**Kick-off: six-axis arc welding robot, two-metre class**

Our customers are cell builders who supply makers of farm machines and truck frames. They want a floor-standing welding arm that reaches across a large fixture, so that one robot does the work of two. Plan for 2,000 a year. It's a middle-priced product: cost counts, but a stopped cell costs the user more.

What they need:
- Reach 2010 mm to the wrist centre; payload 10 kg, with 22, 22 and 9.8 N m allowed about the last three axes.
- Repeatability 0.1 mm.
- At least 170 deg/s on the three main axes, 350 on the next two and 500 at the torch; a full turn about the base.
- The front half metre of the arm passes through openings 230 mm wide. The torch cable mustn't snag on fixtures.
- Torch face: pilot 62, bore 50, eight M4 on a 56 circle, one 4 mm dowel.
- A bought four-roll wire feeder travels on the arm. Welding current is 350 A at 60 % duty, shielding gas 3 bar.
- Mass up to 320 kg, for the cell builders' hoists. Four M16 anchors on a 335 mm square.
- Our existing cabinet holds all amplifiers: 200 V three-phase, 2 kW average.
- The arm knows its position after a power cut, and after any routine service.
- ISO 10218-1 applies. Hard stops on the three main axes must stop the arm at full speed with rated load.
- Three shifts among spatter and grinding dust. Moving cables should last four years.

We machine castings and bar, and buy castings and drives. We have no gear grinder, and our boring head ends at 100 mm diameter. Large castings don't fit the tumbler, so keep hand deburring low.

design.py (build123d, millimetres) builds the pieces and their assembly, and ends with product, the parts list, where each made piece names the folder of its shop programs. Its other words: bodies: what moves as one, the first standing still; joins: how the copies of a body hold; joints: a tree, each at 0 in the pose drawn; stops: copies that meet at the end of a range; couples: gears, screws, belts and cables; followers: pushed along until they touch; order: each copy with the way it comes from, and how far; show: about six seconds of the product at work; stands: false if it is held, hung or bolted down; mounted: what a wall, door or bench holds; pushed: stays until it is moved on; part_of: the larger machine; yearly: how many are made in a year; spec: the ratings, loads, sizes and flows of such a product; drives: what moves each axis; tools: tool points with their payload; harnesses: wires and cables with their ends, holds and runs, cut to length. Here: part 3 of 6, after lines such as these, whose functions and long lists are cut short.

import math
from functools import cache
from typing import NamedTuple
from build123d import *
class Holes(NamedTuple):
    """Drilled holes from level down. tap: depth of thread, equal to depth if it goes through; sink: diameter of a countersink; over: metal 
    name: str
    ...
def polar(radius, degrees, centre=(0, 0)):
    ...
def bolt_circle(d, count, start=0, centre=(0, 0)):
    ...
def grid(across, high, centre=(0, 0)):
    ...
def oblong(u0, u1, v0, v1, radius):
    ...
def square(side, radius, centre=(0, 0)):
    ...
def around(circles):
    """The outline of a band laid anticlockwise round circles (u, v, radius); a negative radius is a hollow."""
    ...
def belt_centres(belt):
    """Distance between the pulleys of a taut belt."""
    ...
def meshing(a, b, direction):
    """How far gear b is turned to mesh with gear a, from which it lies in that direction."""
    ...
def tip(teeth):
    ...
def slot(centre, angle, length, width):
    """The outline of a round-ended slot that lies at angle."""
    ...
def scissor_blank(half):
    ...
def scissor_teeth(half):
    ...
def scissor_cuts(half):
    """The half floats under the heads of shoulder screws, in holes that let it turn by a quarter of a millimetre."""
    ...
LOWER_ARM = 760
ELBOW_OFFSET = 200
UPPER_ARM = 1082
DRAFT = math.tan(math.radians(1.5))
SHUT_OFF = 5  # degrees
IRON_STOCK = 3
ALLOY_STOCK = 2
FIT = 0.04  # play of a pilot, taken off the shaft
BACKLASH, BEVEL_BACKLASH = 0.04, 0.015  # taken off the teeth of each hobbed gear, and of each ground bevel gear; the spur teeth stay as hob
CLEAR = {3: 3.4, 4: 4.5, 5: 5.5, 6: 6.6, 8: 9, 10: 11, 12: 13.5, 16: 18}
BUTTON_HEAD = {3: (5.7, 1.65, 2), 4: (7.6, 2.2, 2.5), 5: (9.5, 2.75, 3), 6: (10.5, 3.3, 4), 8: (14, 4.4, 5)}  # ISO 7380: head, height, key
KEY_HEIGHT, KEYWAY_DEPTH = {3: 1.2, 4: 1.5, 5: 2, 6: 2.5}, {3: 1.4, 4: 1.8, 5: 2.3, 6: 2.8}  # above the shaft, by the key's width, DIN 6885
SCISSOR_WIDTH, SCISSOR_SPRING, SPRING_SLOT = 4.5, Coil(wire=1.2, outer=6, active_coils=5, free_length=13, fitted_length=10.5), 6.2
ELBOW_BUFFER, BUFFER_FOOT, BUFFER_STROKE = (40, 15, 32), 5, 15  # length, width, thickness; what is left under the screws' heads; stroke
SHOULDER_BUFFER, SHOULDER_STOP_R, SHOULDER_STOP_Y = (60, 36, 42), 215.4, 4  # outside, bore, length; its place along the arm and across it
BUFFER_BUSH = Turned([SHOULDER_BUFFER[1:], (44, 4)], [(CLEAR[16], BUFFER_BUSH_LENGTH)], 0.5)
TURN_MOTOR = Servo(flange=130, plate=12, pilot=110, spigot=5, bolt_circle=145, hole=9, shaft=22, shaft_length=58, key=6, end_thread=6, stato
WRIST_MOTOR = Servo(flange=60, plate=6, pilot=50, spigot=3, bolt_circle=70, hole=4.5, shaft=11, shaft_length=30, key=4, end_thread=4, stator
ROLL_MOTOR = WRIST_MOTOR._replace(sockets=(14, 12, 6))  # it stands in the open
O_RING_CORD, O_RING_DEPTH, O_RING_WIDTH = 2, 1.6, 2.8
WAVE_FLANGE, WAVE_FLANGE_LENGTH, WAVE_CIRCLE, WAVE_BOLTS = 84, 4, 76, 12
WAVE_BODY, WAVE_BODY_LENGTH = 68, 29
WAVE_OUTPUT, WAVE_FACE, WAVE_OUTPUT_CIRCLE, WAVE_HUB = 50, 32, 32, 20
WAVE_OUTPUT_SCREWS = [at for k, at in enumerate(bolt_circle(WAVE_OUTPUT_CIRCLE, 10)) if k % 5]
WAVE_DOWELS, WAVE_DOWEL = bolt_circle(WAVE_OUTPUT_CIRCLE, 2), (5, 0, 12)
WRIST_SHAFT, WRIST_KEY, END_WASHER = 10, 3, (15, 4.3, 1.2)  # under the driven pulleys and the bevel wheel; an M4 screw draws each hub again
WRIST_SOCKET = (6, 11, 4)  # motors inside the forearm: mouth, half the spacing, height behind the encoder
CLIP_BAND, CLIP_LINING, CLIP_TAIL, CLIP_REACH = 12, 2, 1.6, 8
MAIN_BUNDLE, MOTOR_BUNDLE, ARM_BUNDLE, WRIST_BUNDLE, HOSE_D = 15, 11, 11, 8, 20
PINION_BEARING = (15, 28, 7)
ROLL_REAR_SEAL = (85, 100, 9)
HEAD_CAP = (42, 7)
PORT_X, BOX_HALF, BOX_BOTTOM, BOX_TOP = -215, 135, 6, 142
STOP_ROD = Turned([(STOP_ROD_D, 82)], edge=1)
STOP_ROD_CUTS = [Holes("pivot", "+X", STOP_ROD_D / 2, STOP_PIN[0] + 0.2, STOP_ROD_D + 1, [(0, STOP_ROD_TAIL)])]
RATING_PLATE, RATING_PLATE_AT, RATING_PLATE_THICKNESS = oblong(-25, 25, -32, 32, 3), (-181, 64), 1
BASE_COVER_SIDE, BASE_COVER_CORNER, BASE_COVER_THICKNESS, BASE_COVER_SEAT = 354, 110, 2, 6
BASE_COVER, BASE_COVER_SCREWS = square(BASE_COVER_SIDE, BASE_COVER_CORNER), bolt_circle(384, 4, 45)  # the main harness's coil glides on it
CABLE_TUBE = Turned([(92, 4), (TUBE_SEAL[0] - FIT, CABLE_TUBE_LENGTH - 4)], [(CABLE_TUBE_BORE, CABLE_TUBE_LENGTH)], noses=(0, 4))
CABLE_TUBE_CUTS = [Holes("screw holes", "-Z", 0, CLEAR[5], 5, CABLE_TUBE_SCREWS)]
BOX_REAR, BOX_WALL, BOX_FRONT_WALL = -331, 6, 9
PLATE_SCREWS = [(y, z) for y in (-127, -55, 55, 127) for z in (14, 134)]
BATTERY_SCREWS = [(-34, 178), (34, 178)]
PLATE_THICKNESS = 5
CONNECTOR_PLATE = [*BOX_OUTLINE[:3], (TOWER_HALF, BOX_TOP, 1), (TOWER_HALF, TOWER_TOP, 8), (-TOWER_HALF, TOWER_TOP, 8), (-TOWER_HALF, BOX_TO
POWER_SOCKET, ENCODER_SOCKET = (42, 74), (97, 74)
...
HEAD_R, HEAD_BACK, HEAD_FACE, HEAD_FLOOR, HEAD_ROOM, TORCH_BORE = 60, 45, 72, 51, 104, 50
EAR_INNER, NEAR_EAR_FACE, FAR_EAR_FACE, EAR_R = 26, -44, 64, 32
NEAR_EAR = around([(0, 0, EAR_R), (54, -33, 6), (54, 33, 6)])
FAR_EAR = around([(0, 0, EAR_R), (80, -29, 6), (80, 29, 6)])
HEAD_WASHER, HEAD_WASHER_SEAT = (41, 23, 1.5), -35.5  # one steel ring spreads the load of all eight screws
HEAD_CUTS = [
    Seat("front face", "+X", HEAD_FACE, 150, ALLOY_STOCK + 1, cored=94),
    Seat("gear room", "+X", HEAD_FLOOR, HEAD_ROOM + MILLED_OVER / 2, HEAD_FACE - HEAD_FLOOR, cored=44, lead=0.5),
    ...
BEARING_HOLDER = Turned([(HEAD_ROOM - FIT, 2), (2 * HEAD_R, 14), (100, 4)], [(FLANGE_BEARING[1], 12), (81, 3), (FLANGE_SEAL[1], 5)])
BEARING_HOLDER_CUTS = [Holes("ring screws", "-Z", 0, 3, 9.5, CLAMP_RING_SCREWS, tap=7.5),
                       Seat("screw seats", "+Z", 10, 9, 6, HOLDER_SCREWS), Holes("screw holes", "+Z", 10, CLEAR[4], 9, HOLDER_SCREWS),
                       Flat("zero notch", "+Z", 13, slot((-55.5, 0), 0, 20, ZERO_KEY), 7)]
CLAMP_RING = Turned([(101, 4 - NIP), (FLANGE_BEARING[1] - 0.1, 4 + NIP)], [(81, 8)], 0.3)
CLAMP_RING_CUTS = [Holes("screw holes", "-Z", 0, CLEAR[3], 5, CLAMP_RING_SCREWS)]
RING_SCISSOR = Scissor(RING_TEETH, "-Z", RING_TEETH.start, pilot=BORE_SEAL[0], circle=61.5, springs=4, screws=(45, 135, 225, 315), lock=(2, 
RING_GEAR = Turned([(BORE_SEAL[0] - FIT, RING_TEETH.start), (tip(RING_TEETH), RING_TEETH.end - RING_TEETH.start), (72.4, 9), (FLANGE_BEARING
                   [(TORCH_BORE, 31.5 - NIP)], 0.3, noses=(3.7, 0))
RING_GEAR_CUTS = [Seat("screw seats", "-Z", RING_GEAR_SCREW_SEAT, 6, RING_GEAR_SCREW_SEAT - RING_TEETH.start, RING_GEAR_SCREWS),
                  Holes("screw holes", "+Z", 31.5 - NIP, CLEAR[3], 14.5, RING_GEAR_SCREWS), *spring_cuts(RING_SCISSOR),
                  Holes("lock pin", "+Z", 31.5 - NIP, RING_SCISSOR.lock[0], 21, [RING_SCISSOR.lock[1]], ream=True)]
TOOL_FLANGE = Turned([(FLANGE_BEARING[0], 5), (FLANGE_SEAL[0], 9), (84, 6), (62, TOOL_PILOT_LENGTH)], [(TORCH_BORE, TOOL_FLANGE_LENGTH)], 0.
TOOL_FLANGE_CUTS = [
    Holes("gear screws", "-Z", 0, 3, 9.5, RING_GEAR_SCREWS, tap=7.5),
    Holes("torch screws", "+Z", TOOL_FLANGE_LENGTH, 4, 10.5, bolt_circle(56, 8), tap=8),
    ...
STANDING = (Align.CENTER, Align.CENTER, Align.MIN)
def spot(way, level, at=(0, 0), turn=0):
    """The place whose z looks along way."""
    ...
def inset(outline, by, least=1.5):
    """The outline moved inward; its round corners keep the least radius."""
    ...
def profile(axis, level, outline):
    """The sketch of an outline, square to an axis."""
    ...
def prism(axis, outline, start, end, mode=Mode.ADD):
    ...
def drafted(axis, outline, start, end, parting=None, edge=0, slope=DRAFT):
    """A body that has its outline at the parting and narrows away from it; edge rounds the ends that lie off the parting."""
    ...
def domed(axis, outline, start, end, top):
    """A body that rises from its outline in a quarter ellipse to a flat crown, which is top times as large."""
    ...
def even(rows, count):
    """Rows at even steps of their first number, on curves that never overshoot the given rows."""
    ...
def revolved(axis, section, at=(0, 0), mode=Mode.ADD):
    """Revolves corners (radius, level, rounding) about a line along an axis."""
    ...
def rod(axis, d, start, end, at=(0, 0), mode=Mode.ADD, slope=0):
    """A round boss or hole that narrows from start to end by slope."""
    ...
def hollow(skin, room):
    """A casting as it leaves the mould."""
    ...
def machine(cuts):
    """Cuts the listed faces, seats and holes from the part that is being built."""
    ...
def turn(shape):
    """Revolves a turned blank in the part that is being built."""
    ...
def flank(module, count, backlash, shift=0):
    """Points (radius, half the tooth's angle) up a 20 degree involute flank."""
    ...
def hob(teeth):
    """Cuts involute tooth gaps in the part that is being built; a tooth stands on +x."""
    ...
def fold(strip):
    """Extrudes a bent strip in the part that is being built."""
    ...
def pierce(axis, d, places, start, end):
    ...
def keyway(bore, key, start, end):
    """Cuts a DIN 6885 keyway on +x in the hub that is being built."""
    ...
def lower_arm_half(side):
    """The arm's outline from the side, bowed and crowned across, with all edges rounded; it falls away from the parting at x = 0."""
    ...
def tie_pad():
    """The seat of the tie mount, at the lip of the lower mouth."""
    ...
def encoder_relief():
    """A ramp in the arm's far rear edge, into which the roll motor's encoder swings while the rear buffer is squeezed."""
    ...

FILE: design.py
@cache
def lower_arm_skin():
    with BuildPart() as skin:
        add([lower_arm_half(1), lower_arm_half(-1)])
        split(bisect_by=Plane.XZ.offset(-LOW_HUB_RIM))
        for x, z in HOSE_CLAMPS:
            add(drafted("X", oblong(CLAMP_SEAT - IRON_STOCK - 1, CLAMP_SEAT + 16, z - 16, z + 16, 4), x - 38, x + 42, parting=0, edge=1.5))
        (face, root, level), top = BUFFER_BOSS, SHOULDER_STOP_Y + IRON_STOCK
        revolved("Y", [(0, level), (root / 2, level), (face / 2, top, 2), (0, top)], (0, SHOULDER_STOP_R))
        add(tie_pad())
        prism("Y", TOP_LUG, -92, ELBOW_LUG_FACE + ELBOW_BUFFER[1] - 1)
        add(encoder_relief(), mode=Mode.SUBTRACT)
    return skin.part


@cache
def lower_arm_room():
    """The hollow of the arm, with the two mouths through which the harness passes."""
    with BuildPart() as room:
        loft([profile("Z", z, oblong(x0, x1, y0, y1, 12)) for z, x0, x1, y0, y1 in ARM_ROOM])
        prism("X", ARM_WEB, -110, 110, Mode.SUBTRACT)
        rod("Y", ARM_CORE_HOLE[0], -120, -80, ARM_CORE_HOLE[1])
        for mouth in TUNNEL_MOUTHS:
            loft([profile("Z", z, oblong(TUNNEL_X - TUNNEL_HALF, TUNNEL_X + TUNNEL_HALF + 6, y0, y1, 26)) for z, y0, y1 in mouth])
        for z0, z1, y in TUNNEL_WINDOWS:
            prism("Y", oblong(TUNNEL_X - TUNNEL_HALF - 1, TUNNEL_X + TUNNEL_HALF + 7, z0, z1, 36), -200, y)
        for at in HAND_HOLES:
            rod("Y", HAND_HOLE_D, -130, -70, at)
        for at in ARM_CLIPS:
            rod("Y", 24, -190, ARM_CLIP_SEAT, at, Mode.SUBTRACT, 3 * DRAFT)
        rod("Y", 22, -190, ARM_CLIP_SEAT, ARM_EARTH, Mode.SUBTRACT, 3 * DRAFT)
        add(tie_pad(), mode=Mode.SUBTRACT)
    return room.part


@cache
def lower_arm_pockets():
    """The low hub shrouds its reducer, and the top hub clears the other's gears."""
    floor = LOW_HUB_SEAT + IRON_STOCK
    with BuildPart() as pockets:
        revolved("Y", [(0, floor - 8), (60, floor - 8, 3), (63, floor), (85, floor, 2), (86, floor + 4), (96, floor + 4), (98, floor, 2), (115, floor, 6), (117, 20), (0, 20)])
        revolved("Y", [(0, -94), (36, -94, 8), (38, -55), (0, -55)], (0, LOWER_ARM))
    return pockets.part


def lower_arm_casting():
    return hollow(hollow(lower_arm_skin(), lower_arm_room()), lower_arm_pockets())


def make_lower_arm():
    with BuildPart() as arm:
        add(lower_arm_casting())
        machine(LOWER_ARM_CUTS)
    return arm.part


@cache
def elbow_skin():
    far = ELBOW_MOTOR_SEAT + ALLOY_STOCK
    with BuildPart() as skin:
        add(drafted("Y", STRUT, -STRUT_HALF, STRUT_HALF, parting=0, edge=STRUT_EDGE))
        rod("X", 2 * BARREL_R, BARREL_REAR - ALLOY_STOCK, BARREL_FRONT + ALLOY_STOCK, ROLL_AXIS)
        revolved("Y", [(0, ELBOW_HUB_NEAR), (ELBOW_HUB_R - 2, ELBOW_HUB_NEAR, 6), (ELBOW_HUB_R, 0), (ELBOW_HUB_R - 1, 26, 14), (68, 40, 4), (66, far), (0, far)])
        add(drafted("Y", inset(LOBE, LOBE_FACE * DRAFT * 0.7), 0, LOBE_FACE - ALLOY_STOCK, slope=DRAFT * 0.7))
        add(drafted("Y", oblong(-46, 32, 60, FEEDER_PAD_TOP + 3, 8), -42, 45, parting=0, edge=4))
        add(drafted("Y", oblong(-ELBOW_HUB_R - ALLOY_STOCK, -80, -13, 13, 2), -12, 16, parting=0))  # pad for the grease plug
        add(drafted("Y", ELBOW_LUG, -42, ELBOW_LUG_FACE, edge=1.5))
    return skin.part

@cache
def elbow_room():
    """The way for the wires, from the lobe down the hollow strut and out at its far side."""
    with BuildPart() as room:
        add(drafted("Y", inset(STRUT, STRUT_WALL), STRUT_WALL - STRUT_HALF, STRUT_HALF - STRUT_WALL, parting=0, edge=STRUT_EDGE - STRUT_WALL))
        prism("Y", STRUT_HAUNCH, -STRUT_HALF, STRUT_HALF, Mode.SUBTRACT)
        add(drafted("Y", LOBE_POCKET, LOBE_FACE - 3, -22, slope=DRAFT / 2))
        for at in ELBOW_COVER_SCREWS[:2]:  # bosses
            rod("Y", 10, LOBE_FACE - 4, LOBE_FACE + 20, at, Mode.SUBTRACT)
        rod("X", 2 * BARREL_R - 4, 100, 330, ROLL_AXIS, Mode.SUBTRACT)
        rod("Y", 2 * ELBOW_HUB_R - 16, -60, 60, mode=Mode.SUBTRACT)
        prism("Y", [(-150, -150, 0), (200, -150, 0), (-80, 130, 0), (-150, 130, 0)], -60, 60, Mode.SUBTRACT)
        add(drafted("Y", oblong(30, 158, -20, 108, 14), -STRUT_HALF, -31, edge=6), mode=Mode.SUBTRACT)  # the wall is thicker under the lug
        rod("Y", ELBOW_WIRE_HOLE[2], 20, STRUT_HALF + 2, ELBOW_WIRE_HOLE[:2])
    return room.part


@cache
def elbow_chambers():
    """The grease rooms of the elbow reducer and the roll gears."""
    rear = BARREL_REAR - 12
    with BuildPart() as rooms:
        revolved("Y", [(0, -60), (82, -60), (81, ELBOW_SEAT - ALLOY_STOCK, 2), (64.5, ELBOW_SEAT - ALLOY_STOCK), (63.5, -7, 2), (60, -7), (58, 12, 3), (38, 14, 4), (34, 28, 5),
                       (16, 28), (15, 55), (0, 55)])
        revolved("X", [(0, rear), (GEAR_ROOM / 2, rear), (GEAR_ROOM / 2, 284, 8), (53, 294), (53, 320), (0, 320)], ROLL_AXIS)
        revolved("X", [(0, rear), (ROLL_DRIVE_BORE / 2, rear), (ROLL_DRIVE_BORE / 2, GEAR_ROOM_END, 3), (0, GEAR_ROOM_END)], ROLL_MOTOR_AT)
    return rooms.part


def elbow_casting():
    return hollow(hollow(elbow_skin(), elbow_room()), elbow_chambers())


def make_elbow_housing():
    with BuildPart() as elbow:
        add(elbow_casting())
        machine(ELBOW_CUTS)
    return elbow.part


def tube_section(x, half, depth, height, fullness, wall=0):
    """A round belly under a flat top, which leaves room for the wrist leads."""
    half, depth, height = half - wall, depth - wall, height - wall
    belly = [(half * math.cos(a), depth * math.sin(a)) for a in map(math.radians, (-90, -68, -45, -22, 0))]
    top = [(half * math.cos(a) ** (2 / fullness), height * math.sin(a) ** (2 / fullness)) for a in map(math.radians, (10, 25, 42, 58, 72, 83))]
    points = belly + top + [(0, height)]
    sides = [Edge.make_spline([(x, hand * y, z) for y, z in points], [Vector(0, way * hand, 2 * DRAFT) * half for way in (1, -1)], parameters=TUBE_KNOTS, scale=False) for hand in (1, -1)]
    return Face(Wire(sides))


@cache
def arm_tube_skin():
    with BuildPart() as skin:
        loft([tube_section(*row) for row in even(TUBE_ROWS, 16)])
        for hand in (-1, 1):
            prism("Z", [(x, hand * y, r) for x, y, r in (*TUBE_FACET, (TUBE_FRONT, 90, 0))], -90, 90, Mode.SUBTRACT)
        with BuildPart():
            prism("X", TUBE_FLANGE, TUBE_FRONT - 20, TUBE_FRONT + 5)
            add(drafted("Y", oblong(TUBE_FRONT - TUBE_FLANGE_LENGTH - 3, TUBE_FRONT + 10, -90, 90, 0), -60, 60, parting=0), mode=Mode.INTERSECT)
        add(drafted("Y", oblong(TUBE_REAR - 2 * ALLOY_STOCK, TUBE_FRONT + 3.5, -90, 90, 0), -80, 80, parting=0), mode=Mode.INTERSECT)
    return skin.part


@cache
def arm_tube_room():
    rows = [(x, half - TUBE_FACET_DEPTH, *rest) for x, half, *rest in TUBE_ROWS[3:-1]]
    with BuildPart() as room:
        loft([tube_section(*row, TUBE_WALL) for row in even([(354, 69, 69, 73, 2.1), *rows, (TUBE_FRONT + 4, 45, *TUBE_ROWS[-1][2:])], 16)])
        rod("X", ROLL_BORE - 3 * ALLOY_STOCK, TUBE_REAR - 5, 360)
    return room.part


def arm_tube_casting():
    return hollow(arm_tube_skin(), arm_tube_room())


def make_arm_tube():
    with BuildPart() as tube:
        add(arm_tube_casting())
        machine(TUBE_CUTS)
    return tube.part


@cache
def forearm_skin():
    side = CHEEK_FACE + ALLOY_STOCK
    with BuildPart() as skin:
        loft([profile("X", x, [(-low, bottom, r), (0, bottom - 1.5, 400), (low, bottom, r), (half + 0.5, 12, 60), (half, top, 12), (0, top + 1.5, 400), (-half, top, 12), (-half - 0.5, 12, 60)])
              for x, half, low, bottom, top, r in even(NECK_ROWS, 12)])
        add(drafted("Y", NECK_SIDE, -100, 100, parting=0), mode=Mode.INTERSECT)
        add(drafted("Y", inset(CHEEK, -CHEEK_FACE * DRAFT), -side, side, parting=0))
        for hand in (-1, 1):  # belt rooms
            add(drafted("Y", inset(CHEEK, CHEEK_RIM), hand * (side + 1), hand * (CHEEK_FLOOR + ALLOY_STOCK), edge=2), mode=Mode.SUBTRACT)
    return skin.part


@cache
def forearm_room():
    """The gap of the fork, the ways for the torch cable and the wrist leads, and the room of the wrist motors."""
    side, wrist = CHEEK_FACE + ALLOY_STOCK, (UPPER_ARM, 0)
    with BuildPart() as room:
        prism("Z", [(FORK_ROOT, -CHEEK_INNER, 60), (1160, -CHEEK_INNER, 0), (1160, CHEEK_INNER, 0), (FORK_ROOT, CHEEK_INNER, 60)], -80, 120)
        prism("X", TORCH_WAY, TORCH_WAY_START, 950)
        rod("Y", 2 * BEND_BOSS_R + 1, -CHEEK_INNER - 1, BEND_BOSS_END, wrist, Mode.SUBTRACT, DRAFT)
        rod("Y", WAVE_BODY - 2 * ALLOY_STOCK, -side, 0, wrist)
        prism("Y", inset(MOTOR_ROOM, ALLOY_STOCK), -side - 1, side + 1)
        prism("X", oblong(-38, 38, -39, 68, 24), TUBE_FRONT - 5, LINER_FRONT - 16)
        loft([profile("X", x, oblong(-half, half, 32, 70, 10)) for x, half in ((686, 36), (724, 67), (738, 67))], ruled=True)
        rod("X", 46, 700, TORCH_WAY_START + 2)
    return room.part


def forearm_casting():
    return hollow(forearm_skin(), forearm_room())


def make_forearm():
    with BuildPart() as forearm:
        add(forearm_casting())
        machine(FOREARM_CUTS)
    return forearm.part


@cache
def side_cover_casting(side, cored=True):
    joint = CHEEK_FACE - ALLOY_STOCK
    with BuildPart() as cover:
        add(drafted("Y", CHEEK, joint, COVER_FACE, edge=COVER_EDGE, slope=2 * DRAFT))
        for at in COVER_SCREWS:
            rod("Y", 11, COVER_SCREW_SEAT, COVER_FACE + 1, at, Mode.SUBTRACT, -2 * DRAFT)
        if cored:
            with BuildPart(mode=Mode.SUBTRACT):
                add(drafted("Y", inset(CHEEK, CHEEK_RIM - 2), joint - 1, COVER_FACE - COVER_WALL, edge=2, slope=2 * DRAFT))
                for at in COVER_SCREWS:
                    rod("Y", 16, COVER_FACE, joint - 2, at, Mode.SUBTRACT, 2 * DRAFT)
        if side < 0:
            mirror(about=Plane.XZ, mode=Mode.REPLACE)
    return cover.part


def make_left_cover():
    with BuildPart() as cover:
        add(side_cover_casting(1))
        machine(side_cover_cuts(1))
    return cover.part


def make_right_cover():
    with BuildPart() as cover:
        add(side_cover_casting(-1))
        machine(side_cover_cuts(-1))
    return cover.part


@cache
def wrist_head_casting(cored=True):
    face = HEAD_FACE + ALLOY_STOCK
    with BuildPart() as head:
        revolved("X", [(0, HEAD_BACK), (HEAD_R - 0.5, HEAD_BACK, 5), (HEAD_R + 0.3, face), (0, face)])
        for ear, inner, outer in ((NEAR_EAR, -EAR_INNER, NEAR_EAR_FACE - ALLOY_STOCK), (FAR_EAR, EAR_INNER, FAR_EAR_FACE + ALLOY_STOCK)):
            lean = math.copysign(1, inner)
            with BuildPart() as lug:
                prism("Y", ear, -80, 80)
                prism("Z", [(-40, inner + 1.3 * lean, 0), (100, inner - 1.4 * lean, 0), (100, outer + 2 * lean, 0), (-40, outer - 0.7 * lean, 0)], -50, 50, Mode.INTERSECT)
                fillet(lug.faces().sort_by(Axis.Y)[-(inner > 0)].edges(), 5)
        split(bisect_by=Plane.YZ.offset(face), keep=Keep.BOTTOM)
        if cored:
            revolved("X", [(0, HEAD_BACK - 2), (23, HEAD_BACK - 2), (23.5, HEAD_FLOOR + ALLOY_STOCK), (49, HEAD_FLOOR + ALLOY_STOCK, 3), (50, face + 1), (0, face + 1)], mode=Mode.SUBTRACT)
    return head.part


def make_wrist_head():
    with BuildPart() as head:
        add(wrist_head_casting())
        machine(HEAD_CUTS)
    return head.part


@cache
def roll_plate_casting(cored=True):
    front, rear = BARREL_REAR + ALLOY_STOCK, ROLL_PLATE_REAR - ALLOY_STOCK
    with BuildPart() as plate:
        add(drafted("X", ROLL_PLATE, front, rear))
        if cored:
            rod("X", ROLL_REAR_SEAL[0] - 2 * ALLOY_STOCK, front + 1, rear - 1, ROLL_AXIS, Mode.SUBTRACT, 2 * DRAFT)
            rod("X", ROLL_MOTOR.pilot - 2 * ALLOY_STOCK, front + 1, rear - 1, ROLL_MOTOR_AT, Mode.SUBTRACT, 2 * DRAFT)
    return plate.part


def make_roll_plate():
    with BuildPart() as plate:
        add(roll_plate_casting())
        machine(ROLL_PLATE_CUTS)
    return plate.part


def elbow_cover_body(wall):
    """A dome over the lobe, with a half-round spout for the harness; with a wall, the room inside it."""
    joint = LOBE_FACE + ALLOY_STOCK + bool(wall)
    with BuildPart() as body:
        add(domed("Y", inset(ELBOW_COVER, wall), joint, LOBE_FACE - ELBOW_COVER_DEPTH + wall, ELBOW_COVER_CROWN))
        spout = [profile("X", x - wall / 2, [(joint, wall - half, 0), (joint, half - wall, 0), (crest + wall, half - wall - 3, half - wall - 6), (crest + wall, wall + 3 - half, half - wall - 6)])
                 for x, half, crest in SPOUT_ROWS]
        if wall:  # the room's end leans, so that the halves of the die shut on a slope
            spout[0] = spout[0].rotate(Axis((-wall / 2, SPOUT_ROWS[0][2], 0), (0, 0, 1)), SHUT_OFF)
        loft([Pos(SPOUT[0], 0, SPOUT[1]) * Rot(0, -SPOUT_ANGLE, 0) * section for section in spout])
    return body.part


@cache
def elbow_cover_room():
    """The inside of the cover, less its screw bosses, and the notch for the wrist leads."""
    joint = LOBE_FACE + ALLOY_STOCK + 1
    with BuildPart() as room:
        add(elbow_cover_body(ELBOW_COVER_WALL))
        for at in ELBOW_COVER_SCREWS:
            rod("Y", 21, LOBE_FACE - ELBOW_COVER_DEPTH, joint + 1, at, Mode.SUBTRACT, DRAFT)
        add(drafted("Y", oblong(138, 168, LEAD_NOTCH - 10, LEAD_NOTCH + 10, 8), joint, joint - 23, edge=5, slope=math.tan(math.radians(SHUT_OFF))))
    return room.part


def elbow_cover_casting():
    return hollow(elbow_cover_body(0), elbow_cover_room())


def make_elbow_cover():
    with BuildPart() as cover:
        add(elbow_cover_casting())
        machine(ELBOW_COVER_CUTS)
    return cover.part


def make_cable_reel():
    """A disc with an egg-shaped former on each side; a harness leaves each former by its gap."""
    with BuildPart() as reel:
        revolved("Z", [(0, 0), (REEL_D / 2, 0), (REEL_D / 2 - 0.1, REEL_THICKNESS, 1.5), (0, REEL_THICKNESS)])
        for circles, foot, crest, gap in FORMERS:
            with BuildPart():
                add(drafted("Z", around(circles), foot, crest, slope=DRAFT / 2))
                add(drafted("Z", inset(around(circles), FORMER_WALL), foot, crest, slope=-DRAFT / 2), mode=Mode.SUBTRACT)
                add(drafted("Z", gap, foot, crest, slope=-DRAFT / 2), mode=Mode.SUBTRACT)
        for window in (REEL_WINDOW, *REEL_TIE_SLOTS):
            add(drafted("Z", window, 0, REEL_THICKNESS, slope=-DRAFT), mode=Mode.SUBTRACT)
        pierce("Z", CLEAR[5], REEL_SCREWS, 0, REEL_THICKNESS)
    return reel.part


# ---------------------------------------------------------------- turned and toothed pieces
def make_cable_tube():
    with BuildPart() as tube:
        turn(CABLE_TUBE)
        machine(CABLE_TUBE_CUTS)
    return tube.part


def make_stop_rod():
    with BuildPart() as stop:
        turn(STOP_ROD)
        machine(STOP_ROD_CUTS)
    return stop.part


def make_centre_gear():
    with BuildPart() as gear:
        turn(CENTRE_GEAR)
        machine(CENTRE_GEAR_CUTS)
        hob(CENTRE_TEETH)
    return gear.part


def make_turn_pinion():
    d, start, end = TURN_PINION_NECK
    with BuildPart() as pinion:
        turn(TURN_PINION)
        revolved("Z", [(d / 2, start), (d, start), (d, end), (d / 2, end)], mode=Mode.SUBTRACT)
        keyway(TURN_MOTOR.shaft, TURN_MOTOR.key, 0, 60)
        hob(TURN_PINION_TEETH)
    return pinion.part


def make_roll_gear():
    with BuildPart() as gear:
        turn(ROLL_GEAR)
        machine(ROLL_GEAR_CUTS)
        hob(ROLL_TEETH)
    return gear.part


def make_roll_pinion():
    with BuildPart() as pinion:
        turn(ROLL_PINION)
        machine(ROLL_PINION_CUTS)
        hob(ROLL_PINION_TEETH)
    return pinion.part


def scissor(half):
    with BuildPart() as gear:
        turn(scissor_blank(half))
        machine(scissor_cuts(half))
        hob(scissor_teeth(half))
    return gear.part


def make_roll_scissor():
    return scissor(ROLL_SCISSOR)


def make_ring_scissor():
    return scissor(RING_SCISSOR)


def make_scissor_spring():
    return make_bush(SCISSOR_SPRING.outer, SCISSOR_SPRING.outer - 2 * SCISSOR_SPRING.wire, SCISSOR_SPRING.fitted_length)


def make_roll_flange():
    with BuildPart() as flange:
        turn(ROLL_FLANGE)
        machine(ROLL_FLANGE_CUTS)
    return flange.part


def make_roll_ring():
    with BuildPart() as ring:
        turn(ROLL_RING)
        machine(ROLL_RING_CUTS)
    return ring.part


def make_roll_sleeve():
    with BuildPart() as sleeve:
        turn(ROLL_SLEEVE)
        machine(ROLL_SLEEVE_CUTS)
    return sleeve.part


def make_liner():
    with BuildPart() as liner:
        with BuildSketch():
            Circle(LINER_D / 2)
            Circle(LINER_D / 2 - LINER_WALL, mode=Mode.SUBTRACT)
        extrude(amount=LINER_FRONT - LINER_REAR)
    return liner.part


def make_buffer_bush():
    with BuildPart() as bush:
        turn(BUFFER_BUSH)
    return bush.part


def make_shoulder_buffer():
    outside, bore, length = SHOULDER_BUFFER
    with BuildPart() as buffer:
        Cylinder(outside / 2, length, align=STANDING)
        Hole(bore / 2)
    return buffer.part


def make_lead_guard():
    return make_bush(GUARD_D, GUARD_D - 2 * GUARD_WALL, GUARD_FRONT - GUARD_REAR)


def pulley_cuts(count):
    return [Holes("screwdriver windows", "-Z", 0, PULLEY_WINDOW, PULLEY_END - PULLEY_LEVEL + 1, bolt_circle(TWIST_SLEEVE_CIRCLE, 4, 45))] * (count == TWIST_BELT.driven)


def pulley(belt, count, driver):
    top, (hub, length, bore, key) = pulley_d(belt, count) / 2, pulley_hub(belt, driver)
    with BuildPart() as wheel:
        turn(pulley_blank(belt, count, driver))
        machine(pulley_cuts(count))
        with BuildSketch(Plane.XY.offset(hub)):
            with PolarLocations(top - belt.depth + belt.groove, count):
                SlotOverall(2 * belt.groove, belt.groove)
        extrude(amount=pulley_face(belt), mode=Mode.SUBTRACT)
        keyway(bore, key, 0, length)
    return wheel.part


def make_bend_motor_pulley():
    return pulley(BEND_BELT, BEND_BELT.driver, True)


def make_bend_pulley():
    return pulley(BEND_BELT, BEND_BELT.driven, False)


def make_twist_motor_pulley():
    return pulley(TWIST_BELT, TWIST_BELT.driver, True)


def make_twist_pulley():
    return pulley(TWIST_BELT, TWIST_BELT.driven, False)


def make_twist_sleeve():
    with BuildPart() as sleeve:
        turn(TWIST_SLEEVE)
        machine(TWIST_SLEEVE_CUTS)
    return sleeve.part


def make_input_shaft():
    with BuildPart() as shaft:
        turn(INPUT_SHAFT)
        machine(INPUT_SHAFT_CUTS)
    return shaft.part


def make_lay_shaft():
    with BuildPart() as shaft:
        turn(LAY_SHAFT)
        machine(LAY_SHAFT_CUTS)
        hob(LAY_TEETH)
    return shaft.part


def make_lay_collar():
    with BuildPart() as collar:
        turn(LAY_COLLAR)
    return collar.part


def make_bearing_holder():
    with BuildPart() as holder:
        turn(BEARING_HOLDER)
        machine(BEARING_HOLDER_CUTS)
    return holder.part


def make_clamp_ring():
    with BuildPart() as ring:
        turn(CLAMP_RING)
        machine(CLAMP_RING_CUTS)
    return ring.part


def make_ring_gear():
    with BuildPart() as gear:
        turn(RING_GEAR)
        machine(RING_GEAR_CUTS)
        hob(RING_TEETH)
    return gear.part


def make_tool_flange():
    with BuildPart() as flange:
        turn(TOOL_FLANGE)
        machine(TOOL_FLANGE_CUTS)
    return flange.part


# ---------------------------------------------------------------- sheet pieces and the board
def make_connector_plate():
    with BuildPart() as plate:
        with BuildSketch():
            add(profile("Z", 0, CONNECTOR_PLATE))
            add(profile("Z", 0, GASKET_WINDOW), mode=Mode.SUBTRACT)
            with Locations(POWER_SOCKET, ENCODER_SOCKET):
                RectangleRounded(*SOCKET_CUTOUT, SOCKET_CORNER, mode=Mode.SUBTRACT)
            with Locations(*PLATE_SCREWS, *BATTERY_SCREWS):
                Circle(CLEAR[5] / 2, mode=Mode.SUBTRACT)
        extrude(amount=PLATE_THICKNESS)
        machine(CONNECTOR_PLATE_CUTS)
    return plate.part


def make_battery_plate():
    with BuildPart() as plate:
        prism("Z", BATTERY_PLATE, 0, PLATE_THICKNESS)
        pierce("Z", CLEAR[5], BATTERY_SCREWS, 0, PLATE_THICKNESS)
        machine(BATTERY_PLATE_CUTS)
    return plate.part


def make_battery_gasket():
    with BuildPart() as gasket:
        prism("Z", BATTERY_PLATE, 0, GASKET_THICKNESS)
        prism("Z", GASKET_WINDOW, 0, GASKET_THICKNESS, Mode.SUBTRACT)
        pierce("Z", CLEAR[5], BATTERY_SCREWS, 0, GASKET_THICKNESS)
    return gasket.part


def make_base_cover():
    with BuildPart() as cover:
        prism("Z", BASE_COVER, 0, BASE_COVER_THICKNESS)
        pierce("Z", CLEAR[5], BASE_COVER_SCREWS, 0, BASE_COVER_THICKNESS)
    return cover.part


def make_mast_foot():
    with BuildPart(mode=Mode.PRIVATE) as angle:
        fold(MAST_FOOT)
    with BuildPart() as foot:
        with Locations((0, MAST_FOOT_Y)):
            add(angle.part)
        prism("X", oblong(MAST_FOOT_Y, *MAST_ARM, 0), -1.5 * MAST_THICKNESS, -MAST_THICKNESS / 2)
        pierce("X", CLEAR[5], MAST_SCREWS, -1.5 * MAST_THICKNESS, -MAST_THICKNESS / 2)
        pierce("Z", CLEAR[6], MAST_FOOT_SCREWS, MAST_SEAT, MAST_SEAT + MAST_THICKNESS)
    return foot.part

def make_cable_mast():
    with BuildPart() as mast:
        fold(MAST)
        prism("X", oblong(-MAST_WIDTH, MAST_NOTCH[0], 0, MAST_NOTCH[1], 0), -MAST_THICKNESS, MAST_WIDTH, Mode.SUBTRACT)
        prism("X", oblong(MAST_NOTCH[0], MAST_WIDTH, MAST_STEP, MAST_TOP, 0), -MAST_THICKNESS, MAST_THICKNESS, Mode.SUBTRACT)
        machine(MAST_CUTS)
    return mast.part


def make_clip_bracket():
    with BuildPart(mode=Mode.PRIVATE) as tongue:
        fold(TONGUE)
    with BuildPart() as bracket:
        fold(CLIP_BRACKET)
        prism("Z", oblong(TONGUE_ROOT, PORT_X, TONGUE_Y - TONGUE.width / 2 - TONGUE_SLIT, CLIP_BRACKET.width, 0), 0, CLIP_SHELF + 1, Mode.SUBTRACT)
        with Locations((0, TONGUE_Y)):
            add(tongue.part)
        pierce("X", CLEAR[4], CLIP_BRACKET_SCREWS, BOX_REAR, BOX_REAR + CLIP_BRACKET_THICKNESS)
        machine(CLIP_BRACKET_CUTS)
        with Locations(TONGUE_SCREW):
            machine(TONGUE_CUTS)
    return bracket.part


def make_rating_plate():
    with BuildPart() as plate:
        prism("Z", RATING_PLATE, 0, RATING_PLATE_THICKNESS)
    return plate.part


def make_turret_cover():
    with BuildPart() as cover:
        prism("Z", TURRET_COVER, 0, TURRET_COVER_THICKNESS)
        pierce("Z", CLEAR[5], TURRET_COVER_SCREWS + [HOSE_CLIP], 0, TURRET_COVER_THICKNESS)
    return cover.part


def make_hose_clamp():
    with BuildPart() as clamp:
        fold(HOSE_CLAMP)
        pierce("Z", CLEAR[6], [(side * CLAMP_SCREW_PITCH / 2, 0) for side in (-1, 1)], -1, 3)
    return clamp.part


def make_feeder_bracket():
    with BuildPart() as bracket:
        fold(FEEDER_BRACKET)
        pierce("Z", CLEAR[8], [(y, FEEDER_BRACKET_X - x) for x, y in FEEDER_PAD_SCREWS], -1, 6)
        pierce("X", FEEDER_BUSH_HOLE, [(FEEDER_BRACKET_X - x, z - FEEDER_PAD_TOP) for x, z in FEEDER_SCREWS], -30, -15)
    return bracket.part


def make_feeder_insulator():
    with BuildPart() as insulator:
        fold(INSULATOR)
        pierce("X", FEEDER_BUSH_HOLE, [(FEEDER_BRACKET_X - x, z) for x, z in FEEDER_SCREWS], FEEDER_SIDE - INSULATOR_THICKNESS, FEEDER_SIDE)
    return insulator.part


def make_rear_cap():
    with BuildPart() as cap:
        with BuildSketch():
            Circle(REAR_CAP_D / 2)
            Circle(LINER_BORE / 2, mode=Mode.SUBTRACT)
            with Locations(*SLEEVE_SCREWS):
                Circle(CLEAR[4] / 2, mode=Mode.SUBTRACT)
        extrude(amount=REAR_CAP_THICKNESS)
        machine(REAR_CAP_CUTS)
    return cap.part


def make_motor_plate():
    """Takes either wrist motor; the free pilot hole gives a way to the other motor's plugs."""
    with BuildPart() as plate:
        with BuildSketch():
            add(profile("Z", 0, MOTOR_PLATE))
            with Locations(BEND_MOTOR_AT, TWIST_MOTOR_AT):
                Circle(MOTOR_PLATE_BORE / 2, mode=Mode.SUBTRACT)
            with Locations(*MOTOR_PLATE_SCREWS):
                SlotCenterToCenter(BELT_TAKE_UP, CLEAR[4], mode=Mode.SUBTRACT)
        extrude(amount=MOTOR_PLATE_THICKNESS)
        machine(MOTOR_PLATE_CUTS)
    return plate.part


def make_motor_spacer():
    with BuildPart() as spacer:
        prism("Z", MOTOR_SPACER, 0, MOTOR_SPACER_THICKNESS)
        Hole(MOTOR_PLATE_BORE / 2)
        machine(MOTOR_SPACER_CUTS)
    return spacer.part


def make_head_washer():
    with BuildPart() as washer:
        add(make_bush(*HEAD_WASHER))
        pierce("Z", CLEAR[5], WAVE_OUTPUT_SCREWS, 0, HEAD_WASHER[2])
    return washer.part


def make_encoder_board():
    with BuildPart() as board:
        with BuildSketch():
            Rectangle(*BOARD_SIZE)
            with Locations(*grid(*BOARD_HOLE_PITCH)):
                Circle(1.6, mode=Mode.SUBTRACT)
        extrude(amount=BOARD_THICKNESS)
    return board.part


# ---------------------------------------------------------------- bought units
def ribbed(servo):
    return servo.flange > WRIST_MOTOR.flange


def servo_radius(servo):
    return servo.flange / 2 - (2 if ribbed(servo) else 0.5)


def encoder_radius(servo):
    return 0.36 * servo.flange if ribbed(servo) else 24


def servo_sockets(servo):
    """Mouths of the power socket and the encoder socket, which look along x."""
    if not servo.sockets:
        return [(WRIST_SOCKET[0], side * WRIST_SOCKET[1], -servo.stator - servo.brake - servo.encoder - WRIST_SOCKET[2]) for side in (-1, 1)]
    return [(servo_radius(servo) + servo.sockets[2], 0, -servo.stator - servo.brake / 2), (encoder_radius(servo) + servo.sockets[2], 0, -servo.stator - servo.brake - servo.encoder / 2)]


@cache
def make_stator(servo):
    r, journal = servo_radius(servo), servo.shaft / 2 + 3.02
    with BuildPart() as stator:
        with BuildSketch():
            Circle(r)
            if ribbed(servo):
                with PolarLocations(r, 24):
                    Rectangle(0.09 * servo.flange, 0.05 * servo.flange, mode=Mode.SUBTRACT)
        extrude(amount=-servo.stator)
        prism("Z", square(servo.flange, 0.14 * servo.flange), -servo.plate, 0)
        rod("Z", servo.pilot, 0, servo.spigot)
        pierce("Z", servo.hole, bolt_circle(servo.bolt_circle, 4, 45), -servo.plate, 0)
        gap, shield = 0.25 * servo.flange + 0.5, servo.plate
        revolved("Z", [(0, servo.spigot), (journal, servo.spigot), (journal, -shield), (gap, -shield), (gap, shield - servo.stator), (journal, shield - servo.stator),
                       (journal, -servo.stator), (0, -servo.stator)], mode=Mode.SUBTRACT)
    return stator.part


@cache
def make_rotor(servo):
    tail = -servo.stator - servo.brake
    with BuildPart() as rotor:
        rod("Z", servo.shaft, tail - servo.encoder / 2, servo.shaft_length)
        chamfer(rotor.edges().sort_by(Axis.Z)[-1], 0.5)
        rod("Z", servo.shaft + 6, -servo.stator, servo.spigot + 1)
        rod("Z", 0.5 * servo.flange, servo.plate + 0.1 - servo.stator, -servo.plate - 0.1)  # magnets
        rod("Z", 0.62 * servo.flange, -servo.stator - 6, -servo.stator - 2)  # brake disc
        rod("Z", 0.4 * servo.flange, tail - servo.encoder / 2, tail - servo.encoder / 2 + 1)  # code disc
        prism("X", oblong(-servo.key / 2, servo.key / 2, 12, servo.shaft_length - 4, servo.key / 2 - 0.1), 3, servo.shaft / 2 + KEY_HEIGHT[servo.key])
        rod("Z", servo.end_thread, servo.shaft_length - 16, servo.shaft_length, mode=Mode.SUBTRACT)
    return rotor.part


@cache
def make_brake(servo):
    r, top, end = servo_radius(servo), -servo.stator, -servo.stator - servo.brake
    with BuildPart() as brake:
        revolved("Z", [(0.33 * servo.flange, top), (r, top), (r, end, 0.04 * servo.flange), (servo.shaft / 2 + 1, end), (servo.shaft / 2 + 1, top - 6.3), (0.33 * servo.flange, top - 6.3)])
        if servo.sockets:
            x, y, z = servo_sockets(servo)[0]
            prism("X", square(servo.sockets[0] + 4, 3, (y, z)), r - 6, r + 3)
            rod("X", servo.sockets[0], r, x, (y, z))
    return brake.part


@cache
def make_encoder(servo):
    r, top = encoder_radius(servo), -servo.stator - servo.brake
    end = top - servo.encoder
    with BuildPart() as encoder:
        revolved("Z", [(r - 5, top), (r, top), (r - 1, end, 0.05 * servo.flange), (0, end), (0, end + 4), (r - 6, end + 4)])
        x, y, z = servo_sockets(servo)[1]
        if servo.sockets:
            rod("X", servo.sockets[1], r - 3, x, (y, z))
        else:
            prism("Z", oblong(x - 10, x, -20, 20, 1), end - 2 * WRIST_SOCKET[2], end + 1)
    return encoder.part


def o_ring_level(unit):
    return -unit.spigot_length / 2


def make_cycloid_case(unit):
    bore, spigot = unit.carrier / 2 + 0.03, (unit.spigot - FIT) / 2
    low, high = (o_ring_level(unit) + side * O_RING_WIDTH / 2 for side in (-1, 1))
    with BuildPart() as case:
        revolved("Z", [(bore, -unit.spigot_length), (spigot - 1, -unit.spigot_length), (spigot, 1 - unit.spigot_length), (spigot, low), (spigot - O_RING_DEPTH, low),
                       (spigot - O_RING_DEPTH, high), (spigot, high), (spigot, 0), (unit.flange / 2, 0), (unit.flange / 2, unit.flange_length, 1), (unit.body / 2, unit.flange_length),
                       (unit.body / 2, unit.body_end), (bore, unit.body_end), (bore, unit.flange_length + 2), (bore - 6, unit.flange_length - 4), (bore - 6, 2), (bore, -4)])
        pierce("Z", unit.hole, bolt_circle(unit.bolt_circle, unit.bolts), 0, unit.flange_length)
    return case.part


def make_cycloid_carrier(unit, sun=None, crank_teeth=0):
    """The output, on two angular-contact races, with its three crank gears; discs and pins lie in its waist."""
    r, back, face = (unit.carrier - FIT) / 2, 2 - unit.spigot_length, unit.carrier_face
    with BuildPart() as carrier:
        revolved("Z", [(unit.bore / 2, back), (r, back), (r, -4.02), (r - 6, 1.98), (r - 6, unit.flange_length - 3.98), (r, unit.flange_length + 2.02), (r, face - 0.8), (r - 0.8, face), (unit.bore / 2, face)])
        pierce("Z", unit.output_thread, bolt_circle(unit.output_circle, unit.output_bolts), face - 2 * unit.output_thread, face)
        if sun:
            crank, orbit = sun.module * crank_teeth, sun.module * (sun.count + crank_teeth)
            rod("Z", orbit + crank + 4, sun.start - 1, face, mode=Mode.SUBTRACT)
            for at in bolt_circle(orbit, 3, 20):
                rod("Z", crank / 3, sun.start - 2, sun.end + 2, at)
                rod("Z", crank - 0.3, sun.start + 1, sun.end - 1, at)
        else:
            rod("Z", 84.1, back, 4, mode=Mode.SUBTRACT)
            pierce("Z", 12, bolt_circle(112, 3, 20), back, face)  # the grease's ways through the three crank bearings
    return carrier.part


def make_turn_input():
    with BuildPart() as sleeve:
        revolved("Z", [(33, -26), (55.5, -26), (56, -25.5), (56, -14.05), (42, -14.05), (42, 3.9), (33, 3.9)])
        pierce("Z", 5, CENTRE_GEAR_SCREWS, -26, -14)
    return sleeve.part


def make_input_gear(servo, sun, hub, motor_level):
    """Comes with its reducer, bored and keyed for the motor."""
    start, floor = motor_level + servo.spigot + 1, motor_level + servo.shaft_length + 0.5
    with BuildPart() as gear:
        revolved("Z", [(servo.shaft / 2, start), (hub / 2, start), (hub / 2, floor + 4), (0.3 * hub, floor + 10), (0.3 * hub, sun.start - 3), (sun.module * sun.count / 2, sun.start),
                       (sun.module * sun.count / 2, sun.end), (CLEAR[servo.end_thread] / 2, sun.end), (CLEAR[servo.end_thread] / 2, floor), (servo.shaft / 2, floor)])
        keyway(servo.shaft, servo.key, start, floor)
    return gear.part


def o_ring_bore(unit):
    return unit.spigot - 2 * O_RING_DEPTH


def make_o_ring(bore):
    with BuildPart() as ring:
        Torus((bore + O_RING_CORD) / 2, O_RING_CORD / 2)
    return ring.part


@cache
def make_circular_spline():
    """The case of a flat strain wave unit, with the outer track of its crossed roller bearing."""
    bore, hub = WAVE_OUTPUT / 2 + 0.05, WAVE_HUB / 2 + 0.02
    with BuildPart() as case:
        revolved("Z", [(hub, -WAVE_FLANGE_LENGTH), (WAVE_FLANGE / 2, -WAVE_FLANGE_LENGTH), (WAVE_FLANGE / 2, 0), (WAVE_BODY / 2, 0), (WAVE_BODY / 2, WAVE_BODY_LENGTH, 0.8),
                       (bore, WAVE_BODY_LENGTH), (bore, 26), (bore + 3, 23), (bore, 20), (bore, 1), (hub, 1)])
        pierce("Z", CLEAR[3], bolt_circle(WAVE_CIRCLE, WAVE_BOLTS), -WAVE_FLANGE_LENGTH, 0)
    return case.part


@cache
def make_flexspline():
    r = WAVE_OUTPUT / 2
    with BuildPart() as cup:
        revolved("Z", [(r - 0.8, 2), (r, 2), (r, 20), (r + 3, 23), (r, 26), (r, WAVE_FACE, 0.5), (0, WAVE_FACE), (0, 19), (r - 0.8, 19)])
        pierce("Z", 5, WAVE_OUTPUT_SCREWS, WAVE_FACE - 10, WAVE_FACE)
        pierce("Z", WAVE_DOWEL[0], WAVE_DOWELS, WAVE_FACE - WAVE_DOWEL[2] / 2, WAVE_FACE)
    return cup.part


def make_wave_generator(own_shaft):
    """It has a keyed shaft for a pulley, or is bored and keyed for the motor."""
    r, hub = WAVE_OUTPUT / 2 - 0.83, WAVE_HUB / 2
    back, end = CHEEK_FLOOR - PULLEY_LEVEL, CHEEK_FLOOR - SHAFT_END
    with BuildPart() as cam:
        revolved("Z", [(0, back), (hub, back), (hub, 1.05), (hub + 3, 1.05), (hub + 3, 3), (r, 3), (r, 10), (hub, 10), (hub, 18.95), (0, 18.95)])
        if own_shaft:
            rod("Z", WRIST_SHAFT, end, back)
            prism("X", slot((0, CHEEK_FLOOR - INPUT_KEY[0]), 90, INPUT_KEY[1] - 0.4, WRIST_KEY), KEYSEAT_FLOOR, KEYSEAT_FLOOR + WRIST_KEY)
            rod("Z", 4, end, end + 12, mode=Mode.SUBTRACT)
        else:
            rod("Z", ROLL_MOTOR.shaft, back, 17, mode=Mode.SUBTRACT)
            keyway(ROLL_MOTOR.shaft, ROLL_MOTOR.key, back, 17)
    return cam.part


def bevel_teeth(count, mate, toe, back, phase):
    """Straight bevel teeth about z, with the apex at the origin, in the part that is being built."""
    cone = math.atan2(count, mate)
    virtual, inner = count / math.cos(cone), 1 - 2 * BEVEL_FACE / BEVEL_MODULE / math.hypot(count, mate)
    crown, level = BEVEL_MODULE * (count / 2 + math.cos(cone)), BEVEL_MODULE * (mate / 2 - math.sin(cone))
    revolved("Z", [(0, toe), (inner * crown - (toe - inner * level) / math.tan(cone), toe), (inner * crown, inner * level), (crown, level),
                   (crown - (back - level) / math.tan(cone), back), (0, back)])
    rises = [(r - BEVEL_MODULE * virtual / 2, a / math.cos(cone)) for r, a in flank(BEVEL_MODULE, virtual, BEVEL_BACKLASH)]
    rises.append((1.5 * BEVEL_MODULE, rises[-1][1] / 2))
    gap = [Vector(*polar(BEVEL_MODULE * count / 2 + h * math.cos(cone), phase + a), BEVEL_MODULE * mate / 2 - h * math.sin(cone))
           for h, a in rises + [(h, 360 / count - a) for h, a in rises[::-1]]]
    with PolarLocations(0, count):
        add(Solid.make_loft([Wire.make_polygon([p * (z / p.Z) for p in gap]) for z in (toe / 2, back + 0.5)], True), mode=Mode.SUBTRACT)


def make_bevel_pinion():
    with BuildPart() as pinion:
        bevel_teeth(BEVEL_PINION_TEETH, BEVEL_WHEEL_TEETH, BEVEL_PINION_TOE, BEVEL_PINION_BACK, 180 / BEVEL_PINION_TEETH)
        rod("Z", PINION_BEARING[0], BEVEL_PINION_BACK, BEVEL_PINION_END)
        chamfer(pinion.edges().sort_by(Axis.Z)[-1], 0.3)
        rod("Z", BEVEL_PINION_BORE, 0, BEVEL_PINION_END, mode=Mode.SUBTRACT)
        pierce("X", BEVEL_PIN[0], [(0, BEVEL_PIN_AT)], -PINION_BEARING[0], PINION_BEARING[0])
    return pinion.part


def make_bevel_wheel():
    with BuildPart() as wheel:
        bevel_teeth(BEVEL_WHEEL_TEETH, BEVEL_PINION_TEETH, BEVEL_WHEEL_TOE, BEVEL_WHEEL_BACK, -180 / LAY_TEETH.count)
        rod("Z", BEVEL_WHEEL_HUB, BEVEL_WHEEL_BACK, LAY_BEARING_LEVEL - SHIM[2])
        rod("Z", WRIST_SHAFT, 0, LAY_BEARING_LEVEL, mode=Mode.SUBTRACT)
        keyway(WRIST_SHAFT, WRIST_KEY, 0, LAY_BEARING_LEVEL)
    return wheel.part


def make_key(length):
    with BuildPart() as key:
        with BuildSketch():
            SlotOverall(length, WRIST_KEY)
        extrude(amount=WRIST_KEY)
        chamfer(key.faces().filter_by(Axis.Z).edges(), 0.2)
    return key.part


@cache
def make_bearing_ring(size, inner, track=True):
    """With track, the row of rollers or balls is drawn as a ridge on the inner ring."""
    bore, outside, width = size
    pitch = (bore + outside) / 4 + (-0.03 if inner else 0.03) if track else bore / 2 + 0.16 * (outside - bore) + (0 if inner else 0.2)
    seat = (bore if inner else outside) / 2
    ridge = [(pitch, 0.75 * width), (pitch + 0.25 * width, width / 2), (pitch, 0.25 * width)] * track
    with BuildPart() as ring:
        revolved("Z", [(seat, 0, 0.3), (seat, width, 0.3), (pitch, width), *ridge, (pitch, 0)])
    return ring.part


@cache
def make_lip_seal(size):
    shaft, outside, width = size
    section = [(0.93, 0), (1, 0.1), (1, 0.9), (0.93, 1), (0.72, 1), (0.72, 0.3), (0.3, 0.3), (0.3, 0.95), (0.2, 0.95), (0, 0.76), (0, 0.68), (0.15, 0.3), (0.18, 0)]
    with BuildPart() as seal:
        revolved("Z", [(shaft / 2 + a * (outside - shaft) / 2, b * width) for a, b in section])
    return seal.part


def make_head_cap():
    r, width = HEAD_CAP[0] / 2, HEAD_CAP[1]
    with BuildPart() as cap:
        revolved("Z", [(0, 0), (r, 0, 0.5), (r, width), (r - 1.5, width), (r - 1.5, 1.2), (0, 1.2)])
    return cap.part


def make_belt(belt):
    """Lies round its driver at the origin and its driven pulley on +x; the teeth in mesh are left out."""
    length, (r0, r1) = belt_centres(belt), (pulley_d(belt, n) / 2 for n in (belt.driver, belt.driven))
    lean = math.degrees(math.asin((r1 - r0) / length))
    inside = around([(0, 0, r0), (length, 0, r1)])
    with BuildPart() as loop:
        with BuildSketch():
            add(profile("Z", 0, inset(inside, -belt.back - belt.land)))
            add(profile("Z", 0, inside), mode=Mode.SUBTRACT)
            with Locations(*[Rot(0, 0, side * lean) * Pos(k * belt.pitch, side * r0) * Rot(0, 0, 90 + 90 * side) for side in (1, -1) for k in range(2, int(length / belt.pitch) - 3)]):
                Trapezoid(0.9 * belt.groove, 0.9 * belt.depth, 70, align=(Align.CENTER, Align.MIN))
        extrude(amount=belt.width / 2, both=True)
    return loop.part


def make_feeder_body():
    """A cast frame with a wire nozzle at each end of the rolls, and two pressure arms that are hinged in its middle."""
    with BuildPart() as body:
        prism("Y", FEEDER_FRAME, FEEDER_SIDE, 24)
        prism("Y", [(FEEDER_MIDDLE + x, z, r) for x, z, r in ((-50, 204, 0), (50, 204, 0), (14, 236, 8), (-14, 236, 8))], 6, 24)
        prism("X", square(30, 5, ROLL_AXIS), 2, 18)
        rod("X", 20, FEEDER_REAR, FEEDER_REAR + 4, ROLL_AXIS)
        prism("Y", around([(*at, 18) for at in (FEEDER_PINION, *FEEDER_ROLLS[1:], FEEDER_ROLLS[0])]), FEEDER_SIDE, 6, Mode.SUBTRACT)
        for pocket in FEEDER_POCKETS:
            prism("Y", pocket, FEEDER_SIDE, FEEDER_SIDE + 7, Mode.SUBTRACT)
        for side, pivot, roll, (knob, _) in zip((-1, 1), FEEDER_PIVOTS, FEEDER_ROLLS[:1:-1], FEEDER_KNOBS):
            prism("Y", around([(*pivot, 6), (*roll, 8), (knob - 9 * side, FEEDER_ARM_TOP - 6, 5)][::side]), FEEDER_ARM_FACE, -9)
            prism("Y", oblong(*sorted((knob - 16 * side, knob + 7 * side)), FEEDER_ARM_TOP - 12, FEEDER_ARM_TOP, 2), FEEDER_ARM_FACE - 1, 2)
            rod("Y", 9, -9, 6, pivot)
            revolved("X", [(r, FEEDER_MIDDLE + side * x) for r, x in ((0, 30), (1, 30), (2.5, 34), (2.5, 43), (0, 43))], ROLL_AXIS)
        for seat, places in FEEDER_PINS:
            pierce("Y", 10, places, FEEDER_SIDE, seat)
            pierce("Y", 5, places, seat, seat + 7)
        pierce("Y", 8, FEEDER_SCREWS, FEEDER_SIDE, -2)
        pierce("Y", 5, [FEEDER_CLIP], FEEDER_SIDE, -8)
        for d, start, end in FEEDER_AXLE:
            pierce("Y", d, [*FEEDER_ROLLS, FEEDER_PINION], start, end)
        pierce("Y", 6, [(FEEDER_MIDDLE, ELBOW_OFFSET)], 6, 14)
        pierce("Y", 6, FEEDER_MOTOR_SCREWS, 10, 24)
        pierce("Z", 6, FEEDER_KNOBS, FEEDER_ARM_TOP - 12, FEEDER_ARM_TOP)
        pierce("X", 16, [ROLL_AXIS], 4, 18)
        pierce("X", 10, [ROLL_AXIS], FEEDER_REAR, FEEDER_REAR + 8)
        pierce("X", 10, [GAS_VALVE_AT], -138, -128)
    return body.part


def make_feeder_rolls():
    """The motor's pinion turns the two lower rolls, and each of these its upper one."""
    with BuildPart(mode=Mode.PRIVATE) as gear:
        Cylinder(tip(FEEDER_TEETH) / 2, FEEDER_TEETH.end, align=STANDING)
        hob(FEEDER_TEETH)
        revolved("Z", [(9.5, 4), (11.5, 4), (11.5, 5), (9.5, 5)], mode=Mode.SUBTRACT)
    lower = [meshing(FEEDER_TEETH, FEEDER_TEETH, math.degrees(math.atan2(z - FEEDER_PINION[1], x - FEEDER_MIDDLE))) for x, z in FEEDER_ROLLS[:2]]
    upper = [meshing(FEEDER_TEETH, FEEDER_TEETH, 90) - phase for phase in lower[::-1]]
    with BuildPart() as rolls:
        prism("Y", around([(*at, 13) for at in (FEEDER_PINION, *FEEDER_ROLLS[1:], FEEDER_ROLLS[0])]), 4, 6)
        pierce("Y", 10, [(FEEDER_MIDDLE, ELBOW_OFFSET), *FEEDER_PIVOTS], 4, 6)
        for at in FEEDER_ROLLS:
            revolved("Y", [(0, 5), (15, 5), (15, 1), (14, 0), (15, -1), (15, -2.5), (12, -2.5), (12, -3), (0, -3)], at)
        rod("Y", 16, 5, -3, FEEDER_PINION)
        for at, phase in zip((*FEEDER_ROLLS, FEEDER_PINION), (*lower, *upper, 0)):
            with Locations(spot("-Y", -3, at, phase)):
                add(gear.part)
            for d, start, end in FEEDER_AXLE:
                rod("Y", d, start, end, at)
        pierce("Y", 6, FEEDER_CAPS, -8, 1)
    return rolls.part


@cache
def make_feeder_cap():
    """A fluted thumb screw that keeps a drive roll on its axle."""
    with BuildPart() as cap:
        revolved("Z", [(0, -8), (3, -8), (3, 0), (8, 0), (8, 8, 1), (4, 8), (4, 7), (0, 7)])
        pierce("Z", 3, bolt_circle(17, 8), 2, 8)
    return cap.part


def make_feeder_guide():
    """Leads the wire from the first pair of rolls to the second."""
    with BuildPart() as guide:
        prism("Z", [(-10, 0, 0.8), (0, -9, 2), (10, 0, 0.8), (0, 9, 2)], -3, 14)
        rod("Z", 6, -14, -3)
        rod("Z", 5, 12, 14, mode=Mode.SUBTRACT)
    return guide.part


def make_feeder_coupler():
    """The quick coupler for the conduit from the wire drum."""
    with BuildPart() as coupler:
        revolved("Z", [(1.5, -8), (5, -8), (5, 0), (8, 0), (8, 2), (10.5, 2), (10.5, 6), (9.5, 7), (10.5, 8), (10.5, 12, 1.5), (5, 12), (5, 4), (1.5, 1)])
    return coupler.part


def make_feeder_bush():
    with BuildPart() as bush:
        turn(FEEDER_BUSH)
    return bush.part


def make_feeder_knob():
    """A tension rod with its thrust cup, spring and fluted grip."""
    coils = [(r, 3 + 3 * k + rise) for k in range(4) for r, rise in ((3.5, 0), (5.5, 1), (5.5, 2))]
    with BuildPart() as knob:
        revolved("Z", [(0, -10), (3, -10), (3, 0), (6.5, 0), (6.5, 3), *coils, (3.5, 15), (7, 15), (10, 30, 20), (8, 46, 4), (0, 46)])
        pierce("Z", 4, bolt_circle(21, 8), 18, 46)
    return knob.part


def make_feeder_motor():
    with BuildPart() as motor:
        revolved("Z", [(0, 0), (32, 0), (32, 30), (47, 34), (47, 72, 8), (24, 74), (24, 92, 3), (0, 92)])
        ears = [(x - FEEDER_MOTOR_AT[0], 0) for x, _ in FEEDER_MOTOR_SCREWS]
        prism("Z", around([(*ears[0], 8), (0, 1, 33), (*ears[1], 8), (0, -1, 33)]), 0, 6)
        pierce("Z", CLEAR[6], ears, 0, 6)
    return motor.part


def make_feeder_block():
    """Takes the welding current from its terminal, and the gas from the port in its far side, to the torch's plug."""
    x, y, z = FEEDER_TERMINAL
    with BuildPart() as block:
        prism("X", square(34, 4, ROLL_AXIS), 18, 58)
        prism("X", oblong(y - 18, -10, z - 17, z + 17, 4), x, 58)
        rod("X", 26, 58, 72, ROLL_AXIS)
        prism("X", [(*at, 0) for at in bolt_circle(33, 6, 0, ROLL_AXIS)], 58, 64)
        for at in grid(10, 16, (x + 11, z)):  # clamp screws
            prism("Y", [(*corner, 0) for corner in bolt_circle(9, 6, 30, at)], y - 22, y - 18)
        rod("X", 16, 6, 18, ROLL_AXIS)
        rod("X", 16, 40, 72, ROLL_AXIS, Mode.SUBTRACT)
    return block.part


def make_gas_valve():
    with BuildPart() as valve:
        prism("Y", oblong(-166, -138, 127, 159, 8), -18, 14)
        rod("Y", 14, -10, GAS_OUTLET[1], GAS_OUTLET[::2])
        rod("X", 10, -138, -130, GAS_VALVE_AT)
        revolved("Z", [(0, 131), (6, 131), (6, 124), (11, 124, 2), (11, 98, 4), (4, 98), (4, 93, 1), (0, 93)], (-160, -6))  # coil
    return valve.part


def make_base_socket():
    """Size 10 B bulkhead housing with its insert and locking lever."""
    across, high = SOCKET_SCREW_PITCH
    with BuildPart() as socket:
        prism("Z", oblong(-21.5, 21.5, -46.5, 46.5, 4), 0, 4)
        prism("Z", oblong(-21, 21, -36, 36, 4), 4, 28)
        prism("Z", oblong(-17, 17, -32, 32, 2), 14, 28, Mode.SUBTRACT)
        prism("Z", oblong(-17, 17, -29.5, 29.5, 3), -12, 0)
        pierce("Z", CLEAR[4], grid(across, high), 0, 4)
        for side in (-1, 1):
            prism("Y", [(-6, 14, 3), (26, 30, 1), (26, 38, 1), (-6, 24, 3)], side * 36.5 - 1, side * 36.5 + 1)
        prism("Y", oblong(24, 26, 30.5, 36.5, 0), -37, 37)
    return socket.part


def make_inlet(thread):
    with BuildPart() as inlet:
        with BuildSketch():
            RegularPolygon(thread / 2 + 3, 6, major_radius=False)
        extrude(amount=5)
        rod("Z", thread + 2, 5, 20)
        rod("Z", thread, -12, 0)
        rod("Z", 0.55 * thread, 6, 20, mode=Mode.SUBTRACT)
    return inlet.part


def make_gland():
    with BuildPart() as gland:
        with BuildSketch():
            RegularPolygon(7.5, 6, major_radius=False)
        extrude(amount=12)
        revolved("Z", [(0, 12), (7, 12), (6, 18, 3), (0, 18)])
        rod("Z", GLAND_THREAD, -6, 0)
        Hole(4)
    return gland.part


def make_grommet():
    r = ELBOW_WIRE_HOLE[2] / 2
    with BuildPart() as grommet:
        revolved("Z", [(3.25, 3), (r + 3, 3, 2), (r + 3, 0), (r, 0), (r, -STRUT_WALL), (r + 1, -STRUT_WALL), (r - 2, -STRUT_WALL - 2), (3.25, -STRUT_WALL - 2)])
    return grommet.part


def make_tie_mount():
    """A saddle beside the sleeve, which runs along z; the tie passes through it over the screw's head."""
    (length, width, height), top = TIE_MOUNT, SLEEVE_D / 2
    with BuildPart() as mount:
        prism("Y", oblong(-length / 2, length / 2, -width / 2, width / 2, 3), top, top + height)
        prism("X", oblong(top + 1.5, top + 3.2, -2.7, 2.7, 0), -length, length, Mode.SUBTRACT)
        rod("Y", BUTTON_HEAD[4][0] + 1, top, TIE_MOUNT_FLOOR, mode=Mode.SUBTRACT)
        rod("Y", CLEAR[4], top, top + height, mode=Mode.SUBTRACT)
    return mount.part


def make_hose_tie():
    """As drawn tight round saddle, sleeve and hose, with its tail cut off."""
    (width, thickness), r = TIE_BAND, SLEEVE_D / 2
    inside = around([(0, 0, r), *[(side * TIE_MOUNT[0] / 2, r + 0.5, 1) for side in (1, -1)]])
    with BuildPart() as band:
        prism("Z", inset(inside, -thickness), -width / 2, width / 2)
        rod("Z", HOSE_D + 2 * thickness, -width / 2, width / 2, TIED_HOSE)
        prism("Z", oblong(-8, 8, -r - 5, 1 - r, 1), -4, 4)  # head
        prism("Z", inside, -width, width, Mode.SUBTRACT)
        pierce("Z", HOSE_D, [TIED_HOSE], -width, width)
    return band.part


def clip_centre(d):
    return -d / 2 - CLIP_LINING - CLIP_REACH, 0, d / 2 + CLIP_LINING


@cache
def make_clip(d):
    """A rubber-lined P-clip; its screw stands at the origin and the bundle runs along y."""
    x, _, z = clip_centre(d)
    with BuildPart() as clip:
        rod("Y", d + 2 * CLIP_LINING - 0.2, -CLIP_BAND / 2, CLIP_BAND / 2, (x, z))
        prism("Z", [(x, -5.5, 0), (6, -5.5, 4), (6, 5.5, 4), (x, 5.5, 0)], 0, CLIP_TAIL)
        rod("Y", d, -CLIP_BAND, CLIP_BAND, (x, z), Mode.SUBTRACT)
        Hole(CLEAR[5] / 2)
    return clip.part
